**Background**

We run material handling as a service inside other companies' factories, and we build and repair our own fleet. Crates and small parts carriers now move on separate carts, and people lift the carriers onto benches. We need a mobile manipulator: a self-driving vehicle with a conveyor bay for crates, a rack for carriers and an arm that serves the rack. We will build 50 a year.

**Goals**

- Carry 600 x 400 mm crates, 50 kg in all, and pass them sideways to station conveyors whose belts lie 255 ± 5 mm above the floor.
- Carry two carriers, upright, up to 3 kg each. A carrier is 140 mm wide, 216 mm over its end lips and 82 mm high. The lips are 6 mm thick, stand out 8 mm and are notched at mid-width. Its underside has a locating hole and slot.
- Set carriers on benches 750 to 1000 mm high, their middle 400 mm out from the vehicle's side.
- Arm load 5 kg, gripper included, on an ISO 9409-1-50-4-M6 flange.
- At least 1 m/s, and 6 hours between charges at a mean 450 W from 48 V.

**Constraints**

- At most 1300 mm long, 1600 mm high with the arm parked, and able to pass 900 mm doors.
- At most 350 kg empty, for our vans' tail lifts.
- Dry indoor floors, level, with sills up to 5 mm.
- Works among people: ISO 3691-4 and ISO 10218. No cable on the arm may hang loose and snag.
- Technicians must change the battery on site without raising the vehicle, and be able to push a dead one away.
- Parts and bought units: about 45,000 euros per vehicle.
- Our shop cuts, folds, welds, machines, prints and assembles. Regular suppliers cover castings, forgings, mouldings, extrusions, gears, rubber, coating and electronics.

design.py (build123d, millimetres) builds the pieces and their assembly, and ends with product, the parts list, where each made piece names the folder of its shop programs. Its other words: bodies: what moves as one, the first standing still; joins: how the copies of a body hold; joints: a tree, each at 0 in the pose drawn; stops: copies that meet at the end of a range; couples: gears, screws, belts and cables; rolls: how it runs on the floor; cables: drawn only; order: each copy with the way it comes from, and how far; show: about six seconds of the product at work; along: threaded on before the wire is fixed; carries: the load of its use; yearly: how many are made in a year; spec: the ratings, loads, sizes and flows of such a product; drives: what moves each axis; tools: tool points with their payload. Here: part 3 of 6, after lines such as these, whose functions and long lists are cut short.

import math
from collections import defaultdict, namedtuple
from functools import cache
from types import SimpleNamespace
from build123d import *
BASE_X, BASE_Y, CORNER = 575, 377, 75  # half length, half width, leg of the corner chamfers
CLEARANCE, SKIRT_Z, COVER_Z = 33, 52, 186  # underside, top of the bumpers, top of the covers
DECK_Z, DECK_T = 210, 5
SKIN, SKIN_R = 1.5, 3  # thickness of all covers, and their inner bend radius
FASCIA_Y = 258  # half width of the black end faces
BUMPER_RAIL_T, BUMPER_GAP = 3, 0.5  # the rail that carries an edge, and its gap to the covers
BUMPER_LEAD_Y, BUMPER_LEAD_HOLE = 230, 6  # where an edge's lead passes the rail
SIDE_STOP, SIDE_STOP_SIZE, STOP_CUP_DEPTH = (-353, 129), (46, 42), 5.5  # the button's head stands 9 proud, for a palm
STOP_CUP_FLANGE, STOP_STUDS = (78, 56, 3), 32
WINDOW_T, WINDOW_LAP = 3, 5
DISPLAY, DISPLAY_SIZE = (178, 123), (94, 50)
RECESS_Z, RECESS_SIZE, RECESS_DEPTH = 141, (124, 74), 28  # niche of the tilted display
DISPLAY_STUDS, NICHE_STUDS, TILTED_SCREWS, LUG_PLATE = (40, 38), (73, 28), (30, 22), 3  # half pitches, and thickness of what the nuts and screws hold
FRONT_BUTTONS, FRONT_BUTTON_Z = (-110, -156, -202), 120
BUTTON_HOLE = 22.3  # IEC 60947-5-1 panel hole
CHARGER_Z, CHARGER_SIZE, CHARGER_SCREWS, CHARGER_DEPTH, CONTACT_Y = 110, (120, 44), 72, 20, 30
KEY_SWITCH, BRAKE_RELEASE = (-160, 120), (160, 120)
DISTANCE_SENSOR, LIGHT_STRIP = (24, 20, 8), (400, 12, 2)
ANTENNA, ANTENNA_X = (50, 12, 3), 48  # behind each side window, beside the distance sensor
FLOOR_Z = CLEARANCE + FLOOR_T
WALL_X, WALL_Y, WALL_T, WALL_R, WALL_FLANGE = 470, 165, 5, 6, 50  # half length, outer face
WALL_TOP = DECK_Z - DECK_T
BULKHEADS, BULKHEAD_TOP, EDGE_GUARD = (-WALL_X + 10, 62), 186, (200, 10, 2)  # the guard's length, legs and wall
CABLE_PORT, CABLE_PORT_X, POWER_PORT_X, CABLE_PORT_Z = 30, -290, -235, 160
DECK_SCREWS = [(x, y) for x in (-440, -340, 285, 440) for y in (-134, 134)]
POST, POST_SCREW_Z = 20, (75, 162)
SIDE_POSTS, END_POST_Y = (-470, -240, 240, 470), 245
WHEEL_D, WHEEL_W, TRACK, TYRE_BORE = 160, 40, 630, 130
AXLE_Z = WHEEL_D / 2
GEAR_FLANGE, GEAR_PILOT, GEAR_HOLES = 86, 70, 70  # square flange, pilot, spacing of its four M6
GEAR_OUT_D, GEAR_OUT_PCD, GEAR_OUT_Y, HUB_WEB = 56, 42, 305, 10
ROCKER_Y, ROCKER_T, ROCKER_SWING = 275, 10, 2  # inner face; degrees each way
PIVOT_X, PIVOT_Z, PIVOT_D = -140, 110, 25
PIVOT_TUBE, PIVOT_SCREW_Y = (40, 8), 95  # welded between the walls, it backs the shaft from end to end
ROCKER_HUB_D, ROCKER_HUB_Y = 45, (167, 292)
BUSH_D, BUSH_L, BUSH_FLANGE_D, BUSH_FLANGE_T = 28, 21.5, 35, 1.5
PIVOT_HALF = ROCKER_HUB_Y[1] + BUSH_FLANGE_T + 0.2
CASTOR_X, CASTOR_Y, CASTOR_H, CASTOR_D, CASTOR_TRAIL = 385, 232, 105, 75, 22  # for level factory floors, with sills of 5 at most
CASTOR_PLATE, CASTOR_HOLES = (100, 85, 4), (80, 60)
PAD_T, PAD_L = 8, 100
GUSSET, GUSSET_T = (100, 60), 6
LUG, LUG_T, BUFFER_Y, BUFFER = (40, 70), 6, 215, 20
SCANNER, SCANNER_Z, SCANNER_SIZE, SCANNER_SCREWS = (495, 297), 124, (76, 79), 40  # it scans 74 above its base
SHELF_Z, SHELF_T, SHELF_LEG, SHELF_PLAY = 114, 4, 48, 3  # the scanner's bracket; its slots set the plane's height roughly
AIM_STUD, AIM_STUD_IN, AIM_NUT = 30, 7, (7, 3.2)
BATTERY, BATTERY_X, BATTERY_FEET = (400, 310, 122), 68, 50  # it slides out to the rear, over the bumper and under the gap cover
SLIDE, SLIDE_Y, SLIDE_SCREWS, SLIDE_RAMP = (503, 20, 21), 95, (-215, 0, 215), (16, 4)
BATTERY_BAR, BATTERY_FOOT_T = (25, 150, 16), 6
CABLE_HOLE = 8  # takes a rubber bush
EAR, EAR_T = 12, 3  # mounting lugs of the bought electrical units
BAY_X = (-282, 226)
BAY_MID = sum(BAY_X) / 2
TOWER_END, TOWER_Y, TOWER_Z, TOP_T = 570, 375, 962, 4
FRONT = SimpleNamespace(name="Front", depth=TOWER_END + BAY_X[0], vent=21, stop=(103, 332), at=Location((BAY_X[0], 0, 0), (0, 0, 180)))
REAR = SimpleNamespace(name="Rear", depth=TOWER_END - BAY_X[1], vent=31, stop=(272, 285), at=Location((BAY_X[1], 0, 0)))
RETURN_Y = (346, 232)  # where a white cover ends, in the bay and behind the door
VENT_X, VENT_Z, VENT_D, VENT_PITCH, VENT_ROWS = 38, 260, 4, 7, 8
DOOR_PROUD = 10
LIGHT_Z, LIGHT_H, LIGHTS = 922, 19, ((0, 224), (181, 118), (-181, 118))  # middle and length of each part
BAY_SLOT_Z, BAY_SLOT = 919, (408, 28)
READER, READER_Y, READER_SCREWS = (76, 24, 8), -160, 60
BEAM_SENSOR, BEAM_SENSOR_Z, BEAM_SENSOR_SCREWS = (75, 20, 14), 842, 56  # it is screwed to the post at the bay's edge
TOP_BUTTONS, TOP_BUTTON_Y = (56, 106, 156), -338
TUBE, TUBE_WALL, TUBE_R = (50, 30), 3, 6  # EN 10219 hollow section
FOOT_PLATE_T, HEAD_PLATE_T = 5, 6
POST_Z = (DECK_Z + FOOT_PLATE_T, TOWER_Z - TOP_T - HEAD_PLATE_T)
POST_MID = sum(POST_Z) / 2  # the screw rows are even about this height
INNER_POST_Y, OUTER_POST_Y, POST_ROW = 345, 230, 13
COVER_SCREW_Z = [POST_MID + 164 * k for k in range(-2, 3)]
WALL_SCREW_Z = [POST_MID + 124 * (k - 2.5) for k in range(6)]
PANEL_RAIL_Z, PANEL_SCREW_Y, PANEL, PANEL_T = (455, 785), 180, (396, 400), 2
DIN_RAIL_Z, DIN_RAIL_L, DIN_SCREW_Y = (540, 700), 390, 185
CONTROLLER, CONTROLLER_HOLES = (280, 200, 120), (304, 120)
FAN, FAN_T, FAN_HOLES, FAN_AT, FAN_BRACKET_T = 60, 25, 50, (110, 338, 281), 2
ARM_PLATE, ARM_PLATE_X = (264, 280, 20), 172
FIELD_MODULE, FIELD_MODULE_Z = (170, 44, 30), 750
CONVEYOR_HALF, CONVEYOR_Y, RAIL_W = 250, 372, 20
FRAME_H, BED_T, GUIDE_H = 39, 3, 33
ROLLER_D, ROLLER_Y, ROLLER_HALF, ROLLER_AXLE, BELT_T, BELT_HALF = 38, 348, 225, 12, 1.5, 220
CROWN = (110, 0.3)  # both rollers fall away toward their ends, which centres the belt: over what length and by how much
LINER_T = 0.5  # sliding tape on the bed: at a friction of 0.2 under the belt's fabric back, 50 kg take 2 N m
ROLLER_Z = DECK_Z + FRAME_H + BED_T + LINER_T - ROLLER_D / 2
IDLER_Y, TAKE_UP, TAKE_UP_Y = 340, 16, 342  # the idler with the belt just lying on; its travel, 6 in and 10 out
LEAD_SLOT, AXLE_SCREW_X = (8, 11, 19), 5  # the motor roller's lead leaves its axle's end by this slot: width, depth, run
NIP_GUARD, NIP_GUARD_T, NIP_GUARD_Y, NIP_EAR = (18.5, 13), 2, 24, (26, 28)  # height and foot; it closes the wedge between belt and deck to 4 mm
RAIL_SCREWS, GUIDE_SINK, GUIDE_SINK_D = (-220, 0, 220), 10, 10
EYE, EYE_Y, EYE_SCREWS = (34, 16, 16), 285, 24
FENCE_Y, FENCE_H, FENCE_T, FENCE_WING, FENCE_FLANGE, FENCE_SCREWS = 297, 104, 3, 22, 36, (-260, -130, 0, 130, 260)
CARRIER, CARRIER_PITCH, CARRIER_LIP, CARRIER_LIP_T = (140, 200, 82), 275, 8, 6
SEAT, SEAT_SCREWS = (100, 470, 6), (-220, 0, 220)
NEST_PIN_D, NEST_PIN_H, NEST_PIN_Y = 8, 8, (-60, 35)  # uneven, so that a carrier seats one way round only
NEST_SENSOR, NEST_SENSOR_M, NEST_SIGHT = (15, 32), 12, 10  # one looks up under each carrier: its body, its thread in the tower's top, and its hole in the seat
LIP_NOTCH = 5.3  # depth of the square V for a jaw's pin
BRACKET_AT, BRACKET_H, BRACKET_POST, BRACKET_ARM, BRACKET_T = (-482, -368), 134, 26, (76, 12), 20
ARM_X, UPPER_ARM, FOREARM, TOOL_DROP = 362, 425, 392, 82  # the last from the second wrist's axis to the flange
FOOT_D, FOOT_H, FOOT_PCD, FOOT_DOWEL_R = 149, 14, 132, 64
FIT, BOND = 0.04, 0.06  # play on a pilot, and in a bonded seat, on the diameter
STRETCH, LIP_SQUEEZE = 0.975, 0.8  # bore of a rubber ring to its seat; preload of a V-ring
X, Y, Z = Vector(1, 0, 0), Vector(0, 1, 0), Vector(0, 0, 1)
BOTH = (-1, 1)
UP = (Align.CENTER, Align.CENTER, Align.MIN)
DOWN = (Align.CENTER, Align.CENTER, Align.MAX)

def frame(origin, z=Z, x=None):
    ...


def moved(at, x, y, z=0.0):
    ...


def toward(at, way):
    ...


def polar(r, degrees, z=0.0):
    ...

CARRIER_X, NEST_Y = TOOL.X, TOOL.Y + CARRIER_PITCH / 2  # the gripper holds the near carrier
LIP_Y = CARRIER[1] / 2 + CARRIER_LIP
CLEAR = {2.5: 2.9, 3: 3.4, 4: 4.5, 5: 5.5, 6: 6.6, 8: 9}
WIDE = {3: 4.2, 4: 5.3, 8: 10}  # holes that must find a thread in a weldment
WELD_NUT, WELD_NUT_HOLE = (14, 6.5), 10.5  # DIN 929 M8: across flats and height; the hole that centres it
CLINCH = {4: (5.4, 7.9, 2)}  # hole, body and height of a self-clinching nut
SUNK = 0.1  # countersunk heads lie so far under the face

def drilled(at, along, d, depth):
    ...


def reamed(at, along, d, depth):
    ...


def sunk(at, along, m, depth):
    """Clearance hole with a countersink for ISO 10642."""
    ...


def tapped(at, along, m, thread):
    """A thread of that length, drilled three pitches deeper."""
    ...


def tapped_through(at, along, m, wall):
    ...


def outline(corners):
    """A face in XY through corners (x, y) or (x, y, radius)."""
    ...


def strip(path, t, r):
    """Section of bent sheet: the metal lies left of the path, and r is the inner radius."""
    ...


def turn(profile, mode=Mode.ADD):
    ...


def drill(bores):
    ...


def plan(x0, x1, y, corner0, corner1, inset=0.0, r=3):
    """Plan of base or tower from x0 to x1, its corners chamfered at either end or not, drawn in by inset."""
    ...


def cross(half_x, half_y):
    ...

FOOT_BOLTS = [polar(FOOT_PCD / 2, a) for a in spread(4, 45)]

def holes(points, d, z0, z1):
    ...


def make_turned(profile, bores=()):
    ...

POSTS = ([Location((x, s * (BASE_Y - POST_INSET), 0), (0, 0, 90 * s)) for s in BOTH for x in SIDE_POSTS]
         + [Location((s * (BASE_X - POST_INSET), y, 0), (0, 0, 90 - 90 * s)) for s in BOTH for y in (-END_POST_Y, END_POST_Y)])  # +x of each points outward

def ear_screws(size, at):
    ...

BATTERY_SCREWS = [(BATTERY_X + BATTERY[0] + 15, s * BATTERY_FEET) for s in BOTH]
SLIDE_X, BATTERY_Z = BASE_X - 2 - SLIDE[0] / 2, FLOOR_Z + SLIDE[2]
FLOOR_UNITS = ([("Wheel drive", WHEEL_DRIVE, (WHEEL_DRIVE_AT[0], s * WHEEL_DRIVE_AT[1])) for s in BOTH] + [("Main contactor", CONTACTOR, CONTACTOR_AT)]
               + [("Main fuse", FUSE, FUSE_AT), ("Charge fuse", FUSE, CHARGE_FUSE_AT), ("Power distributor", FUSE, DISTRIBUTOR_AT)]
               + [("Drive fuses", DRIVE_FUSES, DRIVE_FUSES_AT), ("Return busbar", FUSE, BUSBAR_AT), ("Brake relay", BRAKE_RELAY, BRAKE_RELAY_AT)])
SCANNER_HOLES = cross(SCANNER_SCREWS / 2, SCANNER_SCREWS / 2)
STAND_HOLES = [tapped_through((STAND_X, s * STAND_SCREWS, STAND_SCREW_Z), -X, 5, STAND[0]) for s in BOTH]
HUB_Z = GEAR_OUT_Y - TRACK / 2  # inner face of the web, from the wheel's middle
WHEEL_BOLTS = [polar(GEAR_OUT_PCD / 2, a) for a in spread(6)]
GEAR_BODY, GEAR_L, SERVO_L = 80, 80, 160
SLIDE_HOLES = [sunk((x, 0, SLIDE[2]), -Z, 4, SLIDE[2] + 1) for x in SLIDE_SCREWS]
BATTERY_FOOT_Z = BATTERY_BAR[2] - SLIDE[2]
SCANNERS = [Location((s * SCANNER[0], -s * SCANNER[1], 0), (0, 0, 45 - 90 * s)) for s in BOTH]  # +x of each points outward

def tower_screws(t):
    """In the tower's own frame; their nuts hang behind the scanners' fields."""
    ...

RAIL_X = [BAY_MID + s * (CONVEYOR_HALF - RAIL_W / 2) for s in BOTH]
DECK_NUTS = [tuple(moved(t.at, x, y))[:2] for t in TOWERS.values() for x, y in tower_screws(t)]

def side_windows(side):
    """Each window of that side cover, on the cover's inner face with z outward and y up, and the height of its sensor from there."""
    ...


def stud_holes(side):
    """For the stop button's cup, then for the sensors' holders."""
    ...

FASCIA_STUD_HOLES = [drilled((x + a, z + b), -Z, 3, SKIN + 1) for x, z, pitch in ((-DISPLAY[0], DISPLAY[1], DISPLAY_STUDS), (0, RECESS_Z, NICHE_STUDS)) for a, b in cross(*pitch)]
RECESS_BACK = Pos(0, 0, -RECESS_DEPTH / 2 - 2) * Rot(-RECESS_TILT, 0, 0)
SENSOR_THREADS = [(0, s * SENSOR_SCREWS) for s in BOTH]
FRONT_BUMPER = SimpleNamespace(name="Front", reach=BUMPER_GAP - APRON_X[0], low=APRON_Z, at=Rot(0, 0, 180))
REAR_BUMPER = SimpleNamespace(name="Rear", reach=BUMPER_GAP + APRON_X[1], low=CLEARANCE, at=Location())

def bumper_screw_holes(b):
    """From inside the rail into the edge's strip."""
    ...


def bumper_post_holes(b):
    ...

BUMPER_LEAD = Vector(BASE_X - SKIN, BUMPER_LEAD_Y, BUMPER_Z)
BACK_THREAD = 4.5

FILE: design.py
def make_box(size, edge=1, screws=()):
    """With M3 threads in its back, z = 0."""
    with BuildPart() as box:
        Box(*size, align=UP)
        chamfer(box.edges().group_by(Axis.Z)[-1], edge)
        if screws:
            holes(screws, 3, 0, BACK_THREAD)
    return box.part


def make_contact():
    """A pad on the block's face, with a stem and a terminal that are moulded into the block."""
    with BuildPart() as contact:
        add(make_box((44, 30, 3)))
        Box(12, 4, SKIN + CHARGER_DEPTH, align=DOWN)
        with Locations((0, 0, -SKIN - CHARGER_DEPTH)):
            Box(16, 12, 3, align=UP)
    return contact.part


def make_charger():
    with BuildPart() as block:
        Box(2 * CHARGER_SCREWS + 20, CHARGER_SIZE[1] + 12, CHARGER_DEPTH, align=DOWN)
        Box(CHARGER_SIZE[0] - 3, CHARGER_SIZE[1] - 3, SKIN, align=UP)
        holes([(s * CHARGER_SCREWS, 0) for s in BOTH], 4, -10, 0)
        with Locations([(s * CONTACT_Y, 0, SKIN) for s in BOTH]):
            add(make_contact(), mode=Mode.SUBTRACT)
    return block.part


def make_button():
    return make_turned([(0, -34), (10, -34), (10, -16), (11, -16), (11, 0), (14, 0), (14, 3, 1), (11, 3), (11, 5, 1), (0, 5)])


def make_stop_button():
    with BuildPart() as button:
        revolve(Plane.XZ * outline([(0, -36), (10, -36), (10, -16), (11, -16), (11, 0), (14.5, 0), (14.5, 3), (9, 3), (9, 7), (17, 7), (17, 14, 4), (0, 16)]), Axis.Z)
    return button.part


def bush_bore(hole):
    return max(0.6 * hole, hole - 6)


def make_cable_bush(hole, wall):
    """Its collar stands on z = 0, its neck fills the hole below."""
    bore, neck = bush_bore(hole) / 2, hole / 2 / STRETCH
    return make_turned([(bore, -wall), (neck, -wall, 0.4), (neck, 0), (neck + 1.4, 0), (neck + 1.4, 1.5, 0.5), (bore, 1.5)])


def make_ring_nut():
    return make_turned([(11, 0), (14.5, 0, 0.5), (14.5, -5, 0.5), (11, -5)])


# ================================================================ towers
def tower_plan(t, inset):
    return plan(0, t.depth, TOWER_Y, 0, CORNER, inset, 4)


def hollow(length):
    """A length of the frames' hollow section along z, its wide faces toward x."""
    for wall, mode in ((0, Mode.ADD), (TUBE_WALL, Mode.SUBTRACT)):
        x, y = TUBE[1] / 2 - wall, TUBE[0] / 2 - wall
        extrude(outline([(a, b, TUBE_R - wall) for a, b in ((-x, -y), (x, -y), (x, y), (-x, y))]), length / 2, both=True, mode=mode)


POST_L = POST_Z[1] - POST_Z[0]
TOWER_POST_HOLES = [tapped_through((-TUBE[1] / 2, y, z - POST_MID), X, 3, TUBE_WALL) for y, row in ((POST_ROW, COVER_SCREW_Z), (-POST_ROW, WALL_SCREW_Z)) for z in row]
for way in BOTH:  # either way up, a post takes the overhang sensor's screws and its lead
    seat = Vector(-TUBE[1] / 2, -POST_ROW, way * (BEAM_SENSOR_Z - POST_MID))
    TOWER_POST_HOLES += [tapped_through(seat + Z * s * BEAM_SENSOR_SCREWS / 2, X, 3, TUBE_WALL) for s in BOTH] + [drilled(seat, X, CABLE_HOLE, TUBE[1] + 1)]
INNER_TUBE_L, OUTER_TUBE_L = 2 * INNER_POST_Y - TUBE[0], 2 * OUTER_POST_Y - TUBE[0]
INNER_TUBE_HOLES = [tapped_through((TUBE[1] / 2, 0, s * PANEL_SCREW_Y), -X, 3, TUBE_WALL) for s in BOTH] + [drilled((TUBE[1] / 2, 0, READER_Y), -X, CABLE_HOLE, TUBE[1] + 1)]  # vent and cable way
READER_HOLES = [tapped_through((-TUBE[1] / 2, POST_Z[1] - TUBE[0] / 2 - BAY_SLOT_Z, READER_Y + s * READER_SCREWS / 2), X, 3, TUBE_WALL) for s in BOTH]
INNER_TUBE_HOLES += READER_HOLES
OUTER_TUBE_HOLES = [drilled((-TUBE[1] / 2, 0, 0), X, 5, TUBE_WALL + 1)]  # vent for welding


def make_frame_tube(length, bores):
    with BuildPart() as tube:
        hollow(length)
        drill(bores)
    return tube.part


FAN_FEET = [(FAN_AT[0] + x, s * (FAN_AT[1] - 22)) for x in (-18, 18) for s in BOTH]
FOOT_PLATE_HOLES = [tapped_through((x, y, POST_Z[0]), -Z, 4, FOOT_PLATE_T) for x, y in FAN_FEET]


def make_foot_plate(t):
    with BuildPart() as plate:
        with BuildSketch(Plane.XY.offset(DECK_Z)):
            add(outline(tower_plan(t, SKIN + 0.1)))
            with Locations((t.depth / 2, 0)):
                RectangleRounded(t.depth - 84, 350, 20, mode=Mode.SUBTRACT)
            with Locations(tower_screws(t)):
                Circle(WIDE[8] / 2, mode=Mode.SUBTRACT)
        extrude(amount=FOOT_PLATE_T)
        drill(FOOT_PLATE_HOLES)
    return plate.part


ARM_AT = ARM_X - BAY_X[1]
ARM_PLATE_SCREWS = [(ARM_PLATE_X + x, y) for x in (-115, 0, 115) for y in (-120, 120)]


def top_screws(t):
    return [(16, y) for y in (-280, 0, 280)] + [(t.depth - 16, y) for y in (-170, 170)] + [(t.depth - CORNER - 50, y) for y in (-360, 360)]


def top_switches(t):
    return [(t.stop[0], s * t.stop[1]) for s in BOTH] + [(x, TOP_BUTTON_Y) for x in TOP_BUTTONS if t is REAR]


def head_plate_holes(t):
    return ([tapped_through((x, y, TOWER_Z - TOP_T), -Z, 4, HEAD_PLATE_T) for x, y in top_screws(t)]
            + [sunk((x, y, TOWER_Z - TOP_T), -Z, 6, HEAD_PLATE_T + 1) for x, y in ARM_PLATE_SCREWS if t is REAR])


def make_head_plate(t):
    with BuildPart() as plate:
        with BuildSketch(Plane.XY.offset(POST_Z[1])):
            add(outline(tower_plan(t, SKIN + 0.1)))
            with Locations(top_switches(t)):
                Circle(18, mode=Mode.SUBTRACT)
            if t is REAR:
                with Locations((ARM_AT, 0)):
                    Circle(FOOT_D / 2 + 3, mode=Mode.SUBTRACT)
                with Locations([(150, s * 225) for s in BOTH]):
                    RectangleRounded(180, 130, 20, mode=Mode.SUBTRACT)
            else:
                with Locations((t.depth / 2, 0)):
                    RectangleRounded(t.depth - 84, 560, 20, mode=Mode.SUBTRACT)
                with Locations([tuple(on_front(FENCE_SCREW_X, y))[:2] for y in FENCE_SCREWS]):  # room for the screws' tips
                    Circle(3, mode=Mode.SUBTRACT)
        extrude(amount=HEAD_PLATE_T)
        drill(head_plate_holes(t))
    return plate.part


def on_front(x, y, z=0.0):
    """A point of the vehicle in the front tower's frame."""
    return moved(FRONT.at.inverse(), x, y, z)

FENCE_SCREW_X = -TOWER_END + FENCE_FLANGE / 2
BRACKET_SCREWS = [(BRACKET_AT[0], BRACKET_AT[1] + y) for y in (6, BRACKET_POST - 6)]
NEST_SENSORS = [on_front(CARRIER_X, NEST_Y + s * CARRIER_PITCH / 2, TOWER_Z) for s in BOTH]


def top_holes(t):
    nest = [tapped_through(on_front(x, y, TOWER_Z), -Z, 4, TOP_T) for x, ys in ((FENCE_SCREW_X, FENCE_SCREWS), (CARRIER_X, [NEST_Y + y for y in SEAT_SCREWS])) for y in ys]
    nest += [tapped_through(p, -Z, NEST_SENSOR_M, TOP_T) for p in NEST_SENSORS]
    bracket = [sunk(on_front(x, y, TOWER_Z - TOP_T), Z, 4, TOP_T + 1) for x, y in BRACKET_SCREWS]
    return [sunk((x, y, TOWER_Z), -Z, 4, TOP_T + 1) for x, y in top_screws(t)] + (nest + bracket if t is FRONT else [])


def make_top(t):
    with BuildPart() as top:
        with BuildSketch(Plane.XY.offset(TOWER_Z)):
            add(outline(tower_plan(t, SKIN + 0.3)))
            with Locations(top_switches(t)):
                Circle(BUTTON_HOLE / 2, mode=Mode.SUBTRACT)
            if t is REAR:
                with Locations((ARM_AT, 0)):
                    Circle(FOOT_D / 2 + 1, mode=Mode.SUBTRACT)
        extrude(amount=-TOP_T)
        drill(top_holes(t))
    return top.part


ARM_CABLE_D = 24
ARM_PLATE_HOLES = ([tapped((x, y, 0), -Z, 6, 13) for x, y in ARM_PLATE_SCREWS] + [drilled((ARM_AT, 0, 0), -Z, ARM_CABLE_D, ARM_PLATE[2] + 1)]
                   + [drilled(X * ARM_AT + p, -Z, 8.5, ARM_PLATE[2] + 1) for p in FOOT_BOLTS]
                   + [reamed(X * ARM_AT + polar(FOOT_DOWEL_R, a), -Z, 7.98, ARM_PLATE[2] + 1) for a in (0, 180)])


def make_arm_plate():
    with BuildPart() as plate:
        with Locations((ARM_PLATE_X, 0, 0)):
            Box(*ARM_PLATE, align=DOWN)
        drill(ARM_PLATE_HOLES)
    return plate.part


def vent_rows(t):
    """First hole of each row, and the number of holes in it."""
    return [(VENT_X + VENT_PITCH / 2 * (k % 2), VENT_Z + 6 * k, t.vent - k % 2) for k in range(VENT_ROWS)]


def make_tower_cover(t, side):
    path = [(t.depth, RETURN_Y[1]), (t.depth, TOWER_Y - CORNER), (t.depth - CORNER, TOWER_Y), (0, TOWER_Y), (0, RETURN_Y[0])]
    with BuildPart() as cover:
        extrude(Pos(0, 0, DECK_Z) * strip(path, SKIN, SKIN_R), TOWER_Z - DECK_Z)
        add([frame((x + VENT_PITCH * k, TOWER_Y, z), -Y) * Solid.make_cylinder(VENT_D / 2, SKIN) for x, z, count in vent_rows(t) for k in range(count)], mode=Mode.SUBTRACT)
        drill([drilled((0, INNER_POST_Y + POST_ROW, z), X, WIDE[3], SKIN) for z in COVER_SCREW_Z]
              + [drilled((t.depth, OUTER_POST_Y + POST_ROW, z), -X, WIDE[3], SKIN) for z in COVER_SCREW_Z[::2]])
        if side < 0:
            mirror(about=Plane.XZ, mode=Mode.REPLACE)
    return cover.part


DOOR_SCREWS = [(s * (OUTER_POST_Y - POST_ROW), z) for s in BOTH for z in (WALL_SCREW_Z[0], WALL_SCREW_Z[-1])]


def make_door(t):
    """A shallow pan, with x = 0 on the white covers."""
    bend, lip = 2 * SKIN, 0.2
    with BuildPart() as door:
        across = strip([(lip, -FASCIA_Y), (DOOR_PROUD, -FASCIA_Y), (DOOR_PROUD, FASCIA_Y), (lip, FASCIA_Y)], SKIN, SKIN)
        upright = strip([(lip, DECK_Z), (DOOR_PROUD, DECK_Z), (DOOR_PROUD, TOWER_Z), (lip, TOWER_Z)], SKIN, SKIN)
        extrude(Pos(0, 0, DECK_Z + bend + 0.5) * across, TOWER_Z - DECK_Z - 2 * bend - 1)
        extrude(Plane.XZ * upright, FASCIA_Y - bend - 0.5, both=True)
        with BuildSketch(Plane.YZ.offset(DOOR_PROUD)):
            with Locations(DOOR_SCREWS):
                Circle(WIDE[3] / 2)
            for y, length in LIGHTS if t is FRONT else ():
                with Locations((y, LIGHT_Z)):
                    RectangleRounded(length, LIGHT_H, 3)
        extrude(amount=-SKIN, mode=Mode.SUBTRACT)
    return door.part


BEAM_SENSOR_AT = (INNER_POST_Y - POST_ROW, BEAM_SENSOR_Z)


def make_bay_wall():
    """As on the front tower; on the rear one it is turned over."""
    with BuildPart() as wall:
        with BuildSketch(Plane.YZ):
            with Locations((0, (DECK_Z + TOWER_Z) / 2)):
                Rectangle(2 * RETURN_Y[0] - 1, TOWER_Z - DECK_Z)
            with Locations((0, BAY_SLOT_Z)):
                RectangleRounded(*BAY_SLOT, 3, mode=Mode.SUBTRACT)
            with Locations([(s * (INNER_POST_Y - POST_ROW), z) for s in BOTH for z in WALL_SCREW_Z]):
                Circle(WIDE[3] / 2, mode=Mode.SUBTRACT)
            with Locations([(BEAM_SENSOR_AT[0], BEAM_SENSOR_Z + s * BEAM_SENSOR_SCREWS / 2) for s in BOTH]):
                Circle(WIDE[3] / 2, mode=Mode.SUBTRACT)
            with Locations([BEAM_SENSOR_AT] + [(s * EYE_Y, EYE_Z + EYE[2] / 2) for s in BOTH]):  # sensor leads
                Circle(CABLE_HOLE / 2, mode=Mode.SUBTRACT)
        extrude(amount=SKIN)
    return wall.part


def make_fan_bracket():
    """z = 0 stands on the foot plate; the fan lies on the face y = 0."""
    high = FAN_AT[2] - POST_Z[0]
    with BuildPart() as bracket:
        extrude(Plane.YZ * strip([(-32, 0), (0, 0), (0, high + FAN / 2 + 4)], FAN_BRACKET_T, 2), FAN / 2 + 4, both=True)
        with BuildSketch(Plane.XZ):
            with Locations((0, high)):
                Circle(FAN / 2 - 2)
        extrude(amount=FAN_BRACKET_T, mode=Mode.SUBTRACT)
        holes([(x, -22) for x in (-18, 18)], CLEAR[4], 0, FAN_BRACKET_T)
        drill(FAN_BRACKET_HOLES)
    return bracket.part


FAN_BRACKET_HOLES = [drilled((s * FAN_HOLES / 2, 0, FAN_AT[2] - POST_Z[0] + s * FAN_HOLES / 2), -Y, CLINCH[4][0], FAN_BRACKET_T + 1) for s in BOTH]


def make_fan():
    with BuildPart() as fan:
        with BuildSketch():
            RectangleRounded(FAN, FAN, 4)
            Circle(FAN / 2 - 1.5, mode=Mode.SUBTRACT)
            Circle(13)
            with PolarLocations(20.5, 7):
                Rectangle(17, 2)
            with Locations(cross(FAN_HOLES / 2, FAN_HOLES / 2)):
                Circle(2.15, mode=Mode.SUBTRACT)
        extrude(amount=FAN_T)
    return fan.part


PANEL_Z = sum(PANEL_RAIL_Z) / 2
PANEL_HOLES = ([drilled((s * DIN_SCREW_Y, z - PANEL_Z, PANEL_T), -Z, CLINCH[4][0], PANEL_T + 1) for s in BOTH for z in DIN_RAIL_Z]
               + [drilled((x, y, PANEL_T), -Z, CLINCH[4][0], PANEL_T + 1) for x, y in cross(CONTROLLER_HOLES[0] / 2, CONTROLLER_HOLES[1] / 2) + ear_screws(FIELD_MODULE, (0, FIELD_MODULE_Z - PANEL_Z))])
PANEL_SCREWS = cross(PANEL_SCREW_Y, PANEL_RAIL_Z[1] - PANEL_Z)


def make_panel():
    with BuildPart() as panel:
        with BuildSketch():
            RectangleRounded(*PANEL, 5)
            with Locations(PANEL_SCREWS):
                Circle(WIDE[3] / 2, mode=Mode.SUBTRACT)
        extrude(amount=PANEL_T)
        drill(PANEL_HOLES)
    return panel.part


def make_din_rail():  # EN 60715 TH 35-7.5
    with BuildPart() as rail:
        extrude(Plane.YZ * strip([(-17.5, 6.5), (-13.5, 6.5), (-13.5, 0), (13.5, 0), (13.5, 6.5), (17.5, 6.5)], 1, 0.5), DIN_RAIL_L / 2, both=True)
        holes([(s * DIN_SCREW_Y, 0) for s in BOTH], CLEAR[4], 0, 1)
    return rail.part


DIN_BACK = 4


def make_din_unit(size):
    """Its two latches snap behind the rail's lips; z = 0 is the panel."""
    with BuildPart() as unit:
        with Locations((0, 0, DIN_BACK)):
            Box(*size, align=UP)
        chamfer(unit.edges().group_by(Axis.Z)[-1].filter_by(Axis.X), 8)
        Box(size[0], 35, 7.5, align=UP, mode=Mode.SUBTRACT)
        for s in BOTH:
            with Locations((0, s * 18.5, 0)):
                Box(size[0], 4, 22, align=UP, mode=Mode.SUBTRACT)
            extrude(Plane.YZ * outline([(s * y, z) for y, z in ((17.5, 22), (17.5, 6.5), (16.9, 6.5), (17.8, DIN_BACK), (19, DIN_BACK), (19, 22))]), 8, both=True)
    return unit.part


def make_arm_controller():
    with BuildPart() as case:
        Box(*CONTROLLER, align=UP)
        fillet(case.edges().filter_by(Axis.Z), 6)
        Box(CONTROLLER_HOLES[0] + 16, CONTROLLER_HOLES[1] + 20, 2, align=UP)
        holes(cross(CONTROLLER_HOLES[0] / 2, CONTROLLER_HOLES[1] / 2), CLEAR[4], 0, 2)
    return case.part


def make_sensor(size, screws):
    with BuildPart() as sensor:
        Box(*size, align=UP)
        chamfer(sensor.edges().filter_by(Axis.Z), 1)
        holes([(s * screws / 2, 0) for s in BOTH], CLEAR[3], 0, size[2])
    return sensor.part


# ================================================================ conveyor, with x = 0 in the middle of each piece
BED_Z = DECK_Z + FRAME_H
GUIDE_Z = BED_Z + BED_T
EYE_Z = GUIDE_Z + GUIDE_H - EYE[2] - 2
FRAME_HOLES = ([drilled((0, y, BED_Z), -Z, CLEAR[5], FRAME_H + 1) for y in RAIL_SCREWS]
               + [tapped((AXLE_SCREW_X, -ROLLER_Y, BED_Z), -Z, 6, BED_Z - ROLLER_Z - 3), drilled((0, CONVEYOR_Y, ROLLER_Z), -Y, CLEAR[5], CONVEYOR_Y - TAKE_UP_Y - TAKE_UP / 2)])
BED_L = 2 * TAKE_UP_Y - TAKE_UP - ROLLER_D - 4


def make_conveyor_frame():
    with BuildPart() as side:
        with BuildSketch(Plane.YZ):
            with Locations((0, DECK_Z + FRAME_H / 2)):
                Rectangle(2 * CONVEYOR_Y, FRAME_H)
            with Locations((-ROLLER_Y, ROLLER_Z)):
                Circle(ROLLER_AXLE / 2 + 0.05, mode=Mode.SUBTRACT)
            with Locations((TAKE_UP_Y, ROLLER_Z)):
                SlotCenterToCenter(TAKE_UP, ROLLER_AXLE + 0.2, mode=Mode.SUBTRACT)
        extrude(amount=RAIL_W / 2, both=True)
        with BuildSketch(Plane.YZ.offset(-RAIL_W / 2)):
            with Locations((LEAD_SLOT[2] / 2 - ROLLER_Y, ROLLER_Z)):
                SlotCenterToCenter(LEAD_SLOT[2], LEAD_SLOT[0])
        extrude(amount=LEAD_SLOT[1], mode=Mode.SUBTRACT)
        drill(FRAME_HOLES)
    return side.part


def make_bed():
    """It ends short of the rollers, so that the endless belt slips on from the side."""
    with BuildPart() as bed:
        with BuildSketch(Plane.XY.offset(BED_Z)):
            RectangleRounded(2 * CONVEYOR_HALF, BED_L, 2)
            with Locations([(x - BAY_MID, y) for x in RAIL_X for y in RAIL_SCREWS]):
                Circle(CLEAR[6] / 2, mode=Mode.SUBTRACT)
        extrude(amount=BED_T)
    return bed.part


def make_bed_liner():
    with BuildPart() as liner:
        Box(2 * ROLLER_HALF, BED_L, LINER_T, align=UP)
    return liner.part


def make_nip_guard():
    """It stands on the deck, z = 0. Its forked ears take a roller's axle from below, at y = 0: so it is captive, and follows the take-up."""
    t, (high, foot), half = NIP_GUARD_T, NIP_GUARD, CONVEYOR_HALF - RAIL_W - 0.25
    face, relief = NIP_GUARD_Y + t, 2 * t + 0.5
    with BuildPart() as guard:
        extrude(Pos(0, 0, relief) * strip([(half, 0), (half, face), (-half, face), (-half, 0)], t, t), high - relief)
        extrude(Plane.YZ * strip([(face - foot, 0), (face, 0), (face, high)], t, t), half - relief, both=True)
        with Locations([(s * (half - t / 2), 0, 0) for s in BOTH]):
            Box(t, *NIP_EAR, align=UP)
        with BuildSketch(Plane.YZ):
            with Locations((0, ROLLER_Z - DECK_Z + ROLLER_AXLE / 2)):
                SlotCenterToCenter(ROLLER_AXLE, ROLLER_AXLE + 0.6, rotation=90)
        extrude(amount=half, both=True, mode=Mode.SUBTRACT)
    return guard.part


GUIDE_HOLES = ([drilled((0, y, GUIDE_Z + GUIDE_H), -Z, CLEAR[5], GUIDE_H + 1) for y in RAIL_SCREWS]
               + [tapped((0, y + e, EYE_Z), -Z, 3, 7) for y in (-EYE_Y, EYE_Y) for e in (-EYE_SCREWS / 2, EYE_SCREWS / 2)])
EYE_NOTCH = EYE[0] + 4


def make_guide():
    with BuildPart() as guide:
        with Locations((0, 0, GUIDE_Z)):
            Box(RAIL_W, 2 * CONVEYOR_Y, GUIDE_H, align=UP)
        with Locations([(0, s * EYE_Y, EYE_Z) for s in BOTH]):
            Box(RAIL_W, EYE_NOTCH, GUIDE_H, align=UP, mode=Mode.SUBTRACT)
        holes([(0, y) for y in RAIL_SCREWS], GUIDE_SINK_D, GUIDE_Z + GUIDE_H - GUIDE_SINK, GUIDE_Z + GUIDE_H)
        drill(GUIDE_HOLES)
    return guide.part


AXLE_HALF = CONVEYOR_HALF - 2
AXLE_HOLD = CONVEYOR_HALF - RAIL_W / 2


def make_roller_shell():
    r, end, level = ROLLER_AXLE / 2 + 0.03, ROLLER_D / 2 - CROWN[1], ROLLER_HALF - CROWN[0]
    return make_turned([(r, -ROLLER_HALF), (end, -ROLLER_HALF, 1), (ROLLER_D / 2, -level), (ROLLER_D / 2, level), (end, ROLLER_HALF, 1), (r, ROLLER_HALF)])


def make_roller_axle(driven):
    """The motor roller's is shorter where its lead comes out."""
    r, end, low = ROLLER_AXLE / 2, ROLLER_HALF + 0.1, CONVEYOR_HALF - LEAD_SLOT[1] if driven else AXLE_HALF
    half = lambda tip: [(0, tip), (r, tip, 0.5), (r, end + 2.4), (r + 4, end + 2.4), (r + 4, end), (r, end)]
    with BuildPart() as axle:
        turn(half(AXLE_HALF) + [(c[0], -c[1], *c[2:]) for c in half(low)[::-1]])
        for s in BOTH:
            if driven:  # flats for the set screws
                with Locations((r, 0, s * AXLE_HOLD + AXLE_SCREW_X)):
                    Box(2, ROLLER_AXLE, 9, mode=Mode.SUBTRACT)
            else:  # threads for the take-up screws
                with Locations(frame((0, 0, s * AXLE_HOLD), X)):
                    Cylinder(2.5, 2 * ROLLER_AXLE, mode=Mode.SUBTRACT)
    return axle.part


def make_belt():
    with BuildPart() as belt:
        with BuildSketch(Plane.YZ):
            SlotCenterToCenter(ROLLER_Y + IDLER_Y, ROLLER_D + 2 * BELT_T)
            SlotCenterToCenter(ROLLER_Y + IDLER_Y, ROLLER_D, mode=Mode.SUBTRACT)
        extrude(amount=BELT_HALF, both=True)
    return belt.part


# ================================================================ nest
def make_fence():
    """x = 0 is its front face, z = 0 the tower's top."""
    wing, lift = FENCE_WING / math.sqrt(2), 3 * FENCE_T
    with BuildPart() as fence:
        extrude(Pos(0, 0, lift) * strip([(wing, FENCE_Y + wing), (0, FENCE_Y), (0, -FENCE_Y), (wing, -FENCE_Y - wing)], FENCE_T, FENCE_T), FENCE_H - lift)
        extrude(Plane.XZ * strip([(0, 2 * lift), (0, 0), (FENCE_FLANGE, 0)], FENCE_T, FENCE_T), FENCE_Y - 5, both=True)
        holes([(FENCE_SCREW_X + TOWER_END, y) for y in FENCE_SCREWS], CLEAR[4], 0, FENCE_T)
    return fence.part


NEST_PINS = [s * CARRIER_PITCH / 2 + e for s in BOTH for e in NEST_PIN_Y]
SEAT_HOLES = [sunk((0, y, SEAT[2]), -Z, 4, SEAT[2] + 1) for y in SEAT_SCREWS] + [reamed((0, y, SEAT[2]), -Z, NEST_PIN_D, SEAT[2] + 1) for y in NEST_PINS]
NEST_PIN_PROFILE = [(0, 0.5 - SEAT[2]), (NEST_PIN_D / 2 + 0.015, 0.5 - SEAT[2], 0.4), (NEST_PIN_D / 2 + 0.015, NEST_PIN_H - 4), (2, NEST_PIN_H), (0, NEST_PIN_H)]


def make_nest_seat():
    with BuildPart() as seat:
        with BuildSketch():
            RectangleRounded(*SEAT[:2], 6)
            with Locations([(0, s * CARRIER_PITCH / 2) for s in BOTH]):
                Circle(NEST_SIGHT / 2, mode=Mode.SUBTRACT)
        extrude(amount=SEAT[2])
        drill(SEAT_HOLES)
    return seat.part


def make_nest_pin():
    return make_turned(NEST_PIN_PROFILE)


def make_nest_sensor():
    """Its shoulder, z = 0, seats under the tower's top, and its lens lies just under the top's face."""
    (d, length), r = NEST_SENSOR, NEST_SENSOR_M / 2
    return make_turned([(0, -length), (d / 2, -length, 1), (d / 2, 0), (r, 0), (r, TOP_T - 0.2, 0.4), (r - 2, TOP_T - 0.2), (r - 2, TOP_T - 1), (0, TOP_T - 1)])


BRACKET_HOLES = [tapped((0, y - BRACKET_AT[1], 0), Z, 4, 10) for _, y in BRACKET_SCREWS]


def make_nest_bracket():
    under = BRACKET_H - BRACKET_ARM[1]
    with BuildPart() as bracket:
        extrude(Plane.YZ * outline([(0, 0), (BRACKET_POST, 0), (BRACKET_POST, under, 8), (BRACKET_ARM[0], under), (BRACKET_ARM[0], BRACKET_H, 2), (0, BRACKET_H, 4)]), BRACKET_T / 2, both=True)
        drill(BRACKET_HOLES)
    return bracket.part


def make_carrier():
    with BuildPart() as carrier:
        with BuildSketch():
            RectangleRounded(*CARRIER[:2], 5)
        extrude(amount=CARRIER[2])
        with BuildSketch(Plane.XY.offset(CARRIER[2])):
            RectangleRounded(CARRIER[0], 2 * LIP_Y, 5)
            with Locations([(0, s * LIP_Y) for s in BOTH]):
                RegularPolygon(LIP_NOTCH, 4, mode=Mode.SUBTRACT)
        extrude(amount=-CARRIER_LIP_T)
        holes([(20, s * 45) for s in BOTH], 40, CARRIER[2] - 40, CARRIER[2])
        holes([(0, NEST_PIN_Y[0])], NEST_PIN_D + 0.4, 0, NEST_PIN_H + 2)
        with BuildSketch():  # a slot for the second pin
            with Locations((0, NEST_PIN_Y[1])):
                SlotCenterToCenter(2, NEST_PIN_D + 0.4, rotation=90)
        extrude(amount=NEST_PIN_H + 2, mode=Mode.SUBTRACT)
    return carrier.part


# ================================================================ standard fasteners
HEADS = {"Cap": {2.5: (4.5, 2.5, 2), 3: (5.5, 3, 2.5), 4: (7, 4, 3), 5: (8.5, 5, 4), 6: (10, 6, 5), 8: (13, 8, 6)},
         "Button": {3: (5.7, 1.65, 2), 4: (7.6, 2.2, 2.5), 8: (14, 4.4, 5)},
         "Countersunk": {3: (6.72, 1.86, 2), 4: (8.96, 2.48, 2.5), 6: (13.44, 3.72, 4)},
         "Set": {3: (3, 0, 1.5), 6: (6, 0, 3)}}  # diameter, height, key
STANDARD = {"Cap": "ISO4762", "Button": "ISO7380", "Countersunk": "ISO10642", "Set": "ISO4026"}


def make_screw(kind, m, length):
    d, high, key = HEADS[kind][m]
    head = {"Cap": [(m / 2, 0), (d / 2, 0), (d / 2, high, 0.1 * m), (0, high)],
            "Button": [(m / 2, 0), (d / 2, 0), (d / 2, 0.15 * high), (0.4 * d, 0.65 * high), (0.62 * key, high), (0, high)],
            "Countersunk": [(m / 2, -high), (d / 2, 0), (0, 0)], "Set": [(m / 2, 0), (0, 0)]}[kind]
    with BuildPart() as screw:
        turn([(0, -length), (m / 2, -length, 0.1 * m)] + head)
        with BuildSketch(Plane.XY.offset(head[-1][1])):
            RegularPolygon(key / 2, 6, major_radius=False)
        extrude(amount=-0.45 * (high or m), mode=Mode.SUBTRACT)
    return screw.part


def make_weld_nut():
    with BuildPart() as nut:
        with BuildSketch():
            RegularPolygon(WELD_NUT[0] / 2, 6, major_radius=False)
        extrude(amount=WELD_NUT[1])
        Cylinder(WELD_NUT_HOLE / 2 - 0.05, 1, align=DOWN)
        holes([(0, 0)], 8, -1, WELD_NUT[1])
    return nut.part


def make_clinch_nut(m):
    hole, body, high = CLINCH[m]
    return make_turned([(m / 2, -0.9), (hole / 2, -0.9), (hole / 2, 0), (body / 2, 0), (body / 2, high), (m / 2, high)])


def make_stud():
    return make_turned([(0, 0), (1.5, 0), (1.5, 12, 0.35), (0, 12)])


def make_aim_stud():
    return make_turned([(0, -AIM_STUD), (2, -AIM_STUD, 0.45), (2, 0), (0, 0)])


def make_aim_nut():
    with BuildPart() as nut:
        with BuildSketch():
            RegularPolygon(AIM_NUT[0] / 2, 6, major_radius=False)
            Circle(2, mode=Mode.SUBTRACT)
        extrude(amount=AIM_NUT[1])
    return nut.part


def make_lock_nut():
    with BuildPart() as nut:
        with BuildSketch():
            RegularPolygon(2.75, 6, major_radius=False)
        extrude(amount=2.4)
        turn([(0, 2.4), (2.6, 2.4), (2.6, 4, 0.4), (0, 4)])
        holes([(0, 0)], 3, 0, 4)
    return nut.part


def make_standoff(length):
    with BuildPart() as standoff:
        with BuildSketch():
            RegularPolygon(2.75, 6, major_radius=False)
        extrude(amount=length)
        Cylinder(1.5, 6, align=DOWN)
        holes([(0, 0)], 3, length - 7, length)
    return standoff.part


def make_dowel(d, length):
    return make_turned([(0, 0), (d / 2, 0, 0.1 * d), (d / 2, length, 0.1 * d), (0, length)])


def make_diamond_pin(d, length):
    """Its upper half is relieved toward the pilot and away from it, so that it only clocks the flange."""
    with BuildPart() as pin:
        add(make_dowel(d, length))
        with BuildSketch(Plane.XY.offset(length / 2)):
            Circle(d)
            Polygon((0.4 * d, 0), (0, 0.8 * d), (-0.4 * d, 0), (0, -0.8 * d), align=None, mode=Mode.SUBTRACT)
        extrude(amount=length / 2, mode=Mode.SUBTRACT)
    return pin.part


# ================================================================ where each copy sits, and the order of assembly
PLACES, BODIES, SCREWS = defaultdict(list), defaultdict(list, frame=[]), {}
GROUPS, JOINS, JOINTS, DRIVES, COUPLES, STOPS, WHEELS = [], [], [], [], [], [], []
HERE = Location()


def xyz(v):
    return [round(c, 4) + 0.0 for c in v]


def place(piece, at, body="frame"):
    PLACES[piece].append(at)
    BODIES[body].append(f"{piece}-{len(PLACES[piece])}")
    return BODIES[body][-1]


class Bench:
    """Steps of assembly in one frame: a group that is built aside, or the robot itself."""

    def __init__(self, name=None, at=HERE, body="frame"):
        self.name, self.at, self.body, self.steps = name, at, body, []

    def step(self, copies, way=Z, travel=60, **more):
        self.steps.append({"put": copies, **(more or {"from": xyz(toward(self.at, way)), "travel": travel})} if self.steps else {"put": copies})
        return copies

    def put(self, piece, at=HERE, way=Z, travel=60, body=None, join=None, **more):
        copy = place(piece, self.at * at, body or self.body)
        self.step([copy], way, travel, **more)
        if join:
            JOINS.extend([copy, other, join[0]] for other in join[1:])
        return copy

    def unit(self, parts, at=HERE, way=Z, travel=60):
        """The parts of one bought unit: (piece, body) or (piece, body, own place)."""
        return self.step([place(p[0], self.at * (p[2] if len(p) > 2 else at), p[1]) for p in parts], way, travel)

    def fit(self, group, way=Z, travel=150):
        GROUPS.append({"group": group.name, "steps": group.steps})
        self.step(["@" + group.name], way, travel)

    def screws(self, kind, m, length, seats, way=Z, at=HERE, body=None, colour=""):
        """Screws whose heads bear at those points and face that way."""
        piece = f"{colour} {kind.lower()} screw M{m}x{length}".strip()
        piece = piece[0].upper() + piece[1:]
        SCREWS[piece] = (kind, m, length, colour)
        sink = SUNK if kind == "Countersunk" else 0
        return self.step([place(piece, self.at * at * frame(Vector(p) - way * sink, way), body or self.body) for p in seats], toward(at, way), length + 5)

    def screws_in(self, kind, m, length, bores, at=HERE, body=None):
        """One screw in the mouth of each of those holes."""
        for along in dict.fromkeys(tuple(b.along) for b in bores):
            self.screws(kind, m, length, [b.at for b in bores if tuple(b.along) == along], -Vector(along), at, body)

    def bush(self, wall, at, way, host, hole=CABLE_HOLE):
        self.put(f"Cable bush {hole}x{wall:g}", frame(at, way), way, wall + 5, join=("press", host))

    def nuts(self, piece, seats, way, join, host):
        """Nuts that are fast to the far side of a sheet."""
        JOINS.extend([nut, host, join] for nut in self.step([place(piece, self.at * frame(p, way), self.body) for p in seats], way, 10))

    def studs(self, piece, bores, host):
        """Clinch studs, pressed into those holes from outside."""
        for along in dict.fromkeys(tuple(b.along) for b in bores):
            studs = self.step([place(piece, self.at * frame(b.at, b.along), self.body) for b in bores if tuple(b.along) == along], -Vector(along), 20)
            JOINS.extend([stud, host, "press"] for stud in studs)

    def lock_nuts(self, bores, t):
        """On the studs in those holes, over the sheet and a flange of that thickness."""
        self.step([place("Lock nut M3", self.at * frame(b.at + b.along * (SKIN + t), b.along), self.body) for b in bores], bores[0].along, 20)

    def switch(self, piece, at, panel_t):
        self.put(piece, at, toward(at, Z), 45)
        self.put("Ring nut", at * Pos(0, 0, -panel_t), toward(at, -Z), 40)


def hinge(name, on, moves, at, axis, span=None, **more):
    JOINTS.append({"name": name, "type": "hinge", "on": on, "moves": moves, "at": xyz(at), "axis": xyz(axis), **({"range": span} if span else {}), **more})


def on_z(points, z):
    return [(p[0], p[1], z) for p in map(tuple, points)]


robot = Bench()
SIDES = {-1: "left", 1: "right"}  # of a vehicle that faces -x


# ---------------------------------------------------------------- chassis and running gear
def fit_castor(bench, name, x, side, body):
    at = Pos(x, side * CASTOR_Y, 0)
    axle = at * frame((CASTOR_TRAIL, 0, CASTOR_D / 2), Y)
    wheel = bench.unit([("Castor plate", body), ("Castor fork", f"{name} fork"), ("Castor wheel", f"{name} wheel", axle)], at, -Z, 130)[2]
    bench.screws("Cap", 8, 12, on_z(cross(CASTOR_HOLES[0] / 2, CASTOR_HOLES[1] / 2), CASTOR_H - CASTOR_PLATE[2]), -Z, at, body)
    hinge(f"{name} swivel", body, f"{name} fork", at.position + Z * CASTOR_H, Z, holds_by="load")
    hinge(f"{name} wheel", f"{name} fork", f"{name} wheel", axle.position, Y)
    WHEELS.append([f"{name} wheel", wheel])


def lug_z(x, top):
    """A buffer over x meets the rocker's top there at the end of its swing."""
    return top + (abs(x - PIVOT_X) + BUFFER / 2 - 1) * math.tan(math.radians(ROCKER_SWING)) + BUFFER


def build_chassis():
    floor = robot.put("Floor plate")
    bulkheads = [robot.put("Bulkhead", Pos(x, 0, 0), join=("weld", floor)) for x in BULKHEADS]
    robot.put("Battery bar", Pos(BATTERY_SCREWS[0][0], 0, FLOOR_Z), join=("weld", floor))
    walls, buffers = {}, {}
    for s, word in SIDES.items():
        side = Bench(f"{word} chassis wall")
        wall = side.put(f"Chassis wall {word}", join=("weld", floor, *bulkheads))
        side.nuts("Weld nut M8", on_z([p for p in DECK_SCREWS if p[1] * s > 0], WALL_TOP - WALL_T), -Z, "weld", wall)
        robot.fit(side, Y * s, 280)
        if s < 0:
            tube = robot.put("Pivot tube", Pos(PIVOT_X, 0, PIVOT_Z), Y, 560)
        JOINS.append([tube, wall, "weld"])
        walls[s], flip = wall, Rot(0, 0, 90 - 90 * s)
        pad = robot.put("Castor pad", Pos(CASTOR_X, s * CASTOR_Y, CASTOR_H) * flip, Y * s, 220, join=("weld", wall))
        for e in BOTH:
            at = frame((CASTOR_X + e * 20 - s * GUSSET_T / 2, s * WALL_Y, CASTOR_H + PAD_T), X * s, Y * s)
            robot.put("Gusset", at, Y * s, 220, join=("weld", wall, pad))
        buffers[s] = [Pos(x, s * WALL_Y, lug_z(x, top)) * flip for x, top in ((-CASTOR_X, CASTOR_H + PAD_T), (0, AXLE_Z + GEAR_BODY / 2))]
        for at in buffers[s]:
            robot.put("Stop lug", at, Y * s, 220, join=("weld", wall))
    for at in SCANNERS:
        robot.put("Scanner stand", at, travel=180, join=("weld", floor))
    for at in POSTS:
        robot.put("Cover post", at, travel=180, join=("weld", floor))
    robot.put("Edge guard", Pos(BULKHEADS[1], 0, 0), travel=40, join=("clamp", bulkheads[1]))
    for s in SIDES:
        for x in (CABLE_PORT_X, POWER_PORT_X):
            robot.bush(WALL_T, (x, s * WALL_Y, CABLE_PORT_Z), Y * s, walls[s], CABLE_PORT)
        build_rocker(s, [robot.put("Rubber buffer", at * Pos(0, BUFFER_Y - WALL_Y, 0), -Z, 130) for at in buffers[s]])
        fit_castor(robot, f"rear {SIDES[s]} castor", CASTOR_X, s, "frame")
    robot.put("Pivot shaft", frame((PIVOT_X, 0, PIVOT_Z), Y), -Y, 700)
    robot.screws("Set", 6, 10, [(PIVOT_X, s * PIVOT_SCREW_Y, PIVOT_Z + (PIVOT_D - FIT) / 2 + 10) for s in BOTH])
    for s in SIDES:
        end = frame((PIVOT_X, s * PIVOT_HALF, PIVOT_Z), Y * s)
        robot.put("End washer", end, Y * s, 90)
        robot.screws("Cap", 8, 16, [(0, 0, 2)], at=end)


def build_rocker(s, buffers):
    body, turning = f"{SIDES[s]} rocker", f"{SIDES[s]} wheel"
    rocker, out = Bench(body, body=body), Y * s
    plate = rocker.put("Rocker plate", Pos(0, s * (ROCKER_Y + ROCKER_T / 2), 0))
    hub = rocker.put("Rocker hub", frame((PIVOT_X, s * ROCKER_HUB_Y[0], PIVOT_Z), out), -out, 40, join=("weld", plate))
    pad = rocker.put("Rocker pad", Pos(-CASTOR_X, s * CASTOR_Y, CASTOR_H) * Rot(0, 0, 90 - 90 * s), -out, join=("weld", plate))
    for y, way in ((ROCKER_HUB_Y[0] - BUSH_FLANGE_T, out), (ROCKER_HUB_Y[1] + BUSH_FLANGE_T, -out)):
        rocker.put("Pivot bush", frame((PIVOT_X, s * y, PIVOT_Z), way), -way, 30, join=("press", hub))
    seat, middle = frame((0, s * ROCKER_Y, AXLE_Z), out, X), frame((0, s * TRACK / 2, AXLE_Z), out, X)
    motor, gearbox, output = rocker.unit([("Wheel motor", body), ("Wheel gearbox", body), ("Wheel gearbox output", turning)], seat, -out)
    rocker.screws("Cap", 6, 20, on_z(cross(GEAR_HOLES / 2, GEAR_HOLES / 2), ROCKER_T), at=seat)
    wheel = Bench(turning, middle, turning)
    tyre = wheel.put("Tyre", travel=60, join=("glue", wheel.put("Wheel hub")))
    rocker.fit(wheel, out, 40)
    rocker.screws("Cap", 6, 20, on_z(WHEEL_BOLTS, HUB_Z + HUB_WEB), at=middle, body=turning)
    fit_castor(rocker, f"front {SIDES[s]} castor", -CASTOR_X, s, body)
    robot.fit(rocker, -Z, 170)
    # A passive suspension: it swings only where the floor is uneven.
    hinge(body, "frame", body, (PIVOT_X, s * CASTOR_Y, PIVOT_Z), Y, [-ROCKER_SWING, ROCKER_SWING], holds_by="load")
    STOPS.extend([{"joint": body, "at": ROCKER_SWING, "between": [pad, buffers[0]]}, {"joint": body, "at": -ROCKER_SWING, "between": [gearbox, buffers[1]]}])
    hinge(turning, body, turning, middle.position, Y)
    DRIVES.append({"joint": turning, "by": [motor, output], "rated": 43, "peak": 110, "speed": 900, "brake": True})
    WHEELS.append([turning, tyre])

def fill_base():
    for piece, size, at in FLOOR_UNITS:
        robot.put(piece, Pos(*at, FLOOR_Z), travel=180)
        robot.screws("Cap", 4, 8, on_z(ear_screws(size, at), FLOOR_Z + EAR_T))
    for s in BOTH:
        at = Pos(SLIDE_X, s * SLIDE_Y, FLOOR_Z)
        robot.put("Battery slide", at, travel=180)
        robot.screws_in("Countersunk", 4, 25, SLIDE_HOLES, at)
    for b in (REAR_BUMPER, FRONT_BUMPER):
        rail, out = Bench(f"{b.name.lower()} bumper rail", b.at), toward(b.at, X)
        rail.bush(BUMPER_RAIL_T, BUMPER_LEAD, -X, rail.put(f"{b.name} bumper rail"), BUMPER_LEAD_HOLE)
        robot.fit(rail, out, BASE_X - b.reach + 10)
        robot.screws_in("Countersunk", 4, 10, bumper_post_holes(b), b.at)
        robot.unit([(f"{b.name} safety edge", "frame"), (f"{b.name} edge strip", "frame")], b.at, out, BASE_X - b.reach + 10)
        robot.screws_in("Button", 3, 6, bumper_screw_holes(b), b.at)
    robot.put("Gap cover", travel=40)
    robot.screws("Button", 4, 8, [p.position + Z * COVER_Z for p in POSTS], colour="black")
    deck = Bench("deck")
    plate = deck.put("Deck")
    deck.nuts("Weld nut M8", on_z(DECK_NUTS, WALL_TOP), -Z, "weld", plate)
    robot.fit(deck, Z, 20)
    robot.screws("Button", 8, 20, on_z(DECK_SCREWS, DECK_Z))
    for word, at in zip(("front", "rear"), SCANNERS):
        scanner = Bench(f"{word} scanner", at)
        on_studs = lambda piece, z: scanner.step([place(piece, at * Pos(x, y, z)) for x, y in SCANNER_HOLES], -Z, AIM_STUD)
        scanner.put("Laser scanner", Pos(0, 0, SCANNER_Z))
        on_studs("Stud M4x30", SCANNER_Z + AIM_STUD_IN)
        on_studs("Nut M4", SCANNER_Z - AIM_NUT[1])
        on_studs("Nut M4", SHELF_Z)
        scanner.put("Scanner bracket", way=-Z, travel=20)
        on_studs("Nut M4", SHELF_Z - SHELF_T - AIM_NUT[1])
        robot.fit(scanner, toward(at, X), 120)
        robot.screws("Cap", 5, 10, [b.at + X * SHELF_T for b in STAND_HOLES], X, at)


def close_base():
    robot.put("Battery", Pos(BATTERY_X, 0, BATTERY_Z), X, 520)
    feet = robot.screws("Cap", 6, 16, on_z(BATTERY_SCREWS, BATTERY_Z + BATTERY_FOOT_Z + BATTERY_FOOT_T))
    robot.steps[-1] = {"put": feet, "path": [xyz(Z * 20), xyz(X * 120)]}
    for s, word in SIDES.items():
        side = Bench(f"{word} side")
        cover = side.put(f"Side cover {word}")
        stop, studs = frame((SIDE_STOP[0], s * (BASE_Y - SKIN), SIDE_STOP[1]), Y * s, X), stud_holes(s)
        side.studs("White clinch stud M3x12", studs, cover)
        for (piece, at, drop), pair in zip(side_windows(s), (studs[2:4], studs[4:])):
            pane = side.put(piece, at, toward(at, -Z), 30, join=("glue", cover))
            sensor, back = Bench(f"{word} {piece.lower()} sensor", at * Pos(0, drop, 0)), -WINDOW_T - DISTANCE_SENSOR[2]
            sensor.put("Sensor holder")
            sensor.put("Distance sensor", Pos(0, 0, back), travel=20)
            sensor.screws("Button", 3, 6, on_z(SENSOR_THREADS, back - LUG_PLATE), -Z)
            side.fit(sensor, toward(at, -Z), 30)
            side.lock_nuts(pair, LUG_PLATE)
        side.put("Antenna", at * Pos(-s * ANTENNA_X, 0, -WINDOW_T) * Rot(180, 0, 0), -Y * s, 30, join=("glue", pane))
        side.put("Stop cup", stop, -Y * s, 130)
        side.lock_nuts(studs[:2], STOP_CUP_FLANGE[2])
        side.switch("Stop button", stop * Pos(0, 0, -STOP_CUP_DEPTH), TOP_T)
        robot.fit(side, Y * s, 130)
        robot.screws("Button", 4, 8, [(x, s * BASE_Y, z) for x in SIDE_POSTS for z in POST_SCREW_Z], Y * s, colour="white")
    front, rear = (Bench(f"{word} fascia", frame(X * s * BASE_X, X * s, Y * s)) for s, word in ((-1, "front"), (1, "rear")))
    front.studs("Dark clinch stud M3x12", FASCIA_STUD_HOLES, front.put("Front fascia"))
    front.put("Status display", Pos(-DISPLAY[0], DISPLAY[1], -SKIN), -Z, 30)
    niche = Bench("display niche", front.at * Pos(0, RECESS_Z, -SKIN))
    niche.put("Display niche")
    niche.put("Tilted display", RECESS_BACK, Z, 40)
    niche.screws("Button", 3, 6, on_z(cross(*TILTED_SCREWS), -LUG_PLATE), -Z, RECESS_BACK)
    front.fit(niche, -Z, 30)
    front.lock_nuts(FASCIA_STUD_HOLES, LUG_PLATE)
    for colour, y in zip(("Green", "Yellow", "Red"), FRONT_BUTTONS):
        front.switch(f"{colour} button", Pos(-y, FRONT_BUTTON_Z, 0), SKIN)
    rear.put("Rear fascia")
    rear.unit([("Charging block", "frame")] + [(f"{pole} contact", "frame", Pos(s * CONTACT_Y, CHARGER_Z, 0)) for s, pole in zip(BOTH, ("Plus", "Minus"))], Pos(0, CHARGER_Z, -SKIN), -Z, 30)
    rear.screws("Button", 4, 8, [(s * CHARGER_SCREWS, CHARGER_Z, 0) for s in BOTH], colour="black")
    rear.switch("Key switch", Pos(*KEY_SWITCH, 0), SKIN)
    rear.switch("Brake release button", Pos(*BRAKE_RELEASE, 0), SKIN)
    for end in (front, rear):
        robot.fit(end, toward(end.at, Z), 60)
        robot.screws("Button", 4, 8, [(s * END_POST_Y, z, 0) for s in BOTH for z in POST_SCREW_Z], at=end.at, colour="black")


# ---------------------------------------------------------------- towers
DIN_SIZES = {"Branch protector": (72, 100, 80), "Circuit breaker": (36, 84, 70), "Power converter": (56, 124, 110), "Terminal block": (30, 60, 44), "Buffer battery": (54, 130, 110),
             "Safety controller": (68, 100, 110), "Navigation computer": (70, 130, 120), "Network switch": (40, 110, 90), "Speed monitor": (22.5, 100, 110),
             "Safety relay": (22.5, 100, 110), "Input output module": (48, 100, 70), "Roller driver": (22.5, 100, 90)}
DIN_UNITS = [("Branch protector", 0, -141), ("Circuit breaker", 0, -77), ("Power converter", 0, -21), ("Power converter", 0, 45), ("Terminal block", 0, 98), ("Buffer battery", 0, 150),
             ("Safety controller", 1, -142), ("Navigation computer", 1, -62), ("Network switch", 1, 5), ("Speed monitor", 1, 45), ("Safety relay", 1, 75),
             ("Input output module", 1, 118), ("Roller driver", 1, 165)]  # rail, and place along it
PANEL_AT = frame((SKIN + TUBE[1], 0, PANEL_Z), X, Y)


def sensor_leads(t):
    """Where they pass the bay wall: the overhang sensor's, then the conveyor's two."""
    return [(BEAM_SENSOR_AT[0] * (-1 if t is REAR else 1), BEAM_SENSOR_AT[1])] + [(s * EYE_Y, EYE_Z + EYE[2] / 2) for s in BOTH]
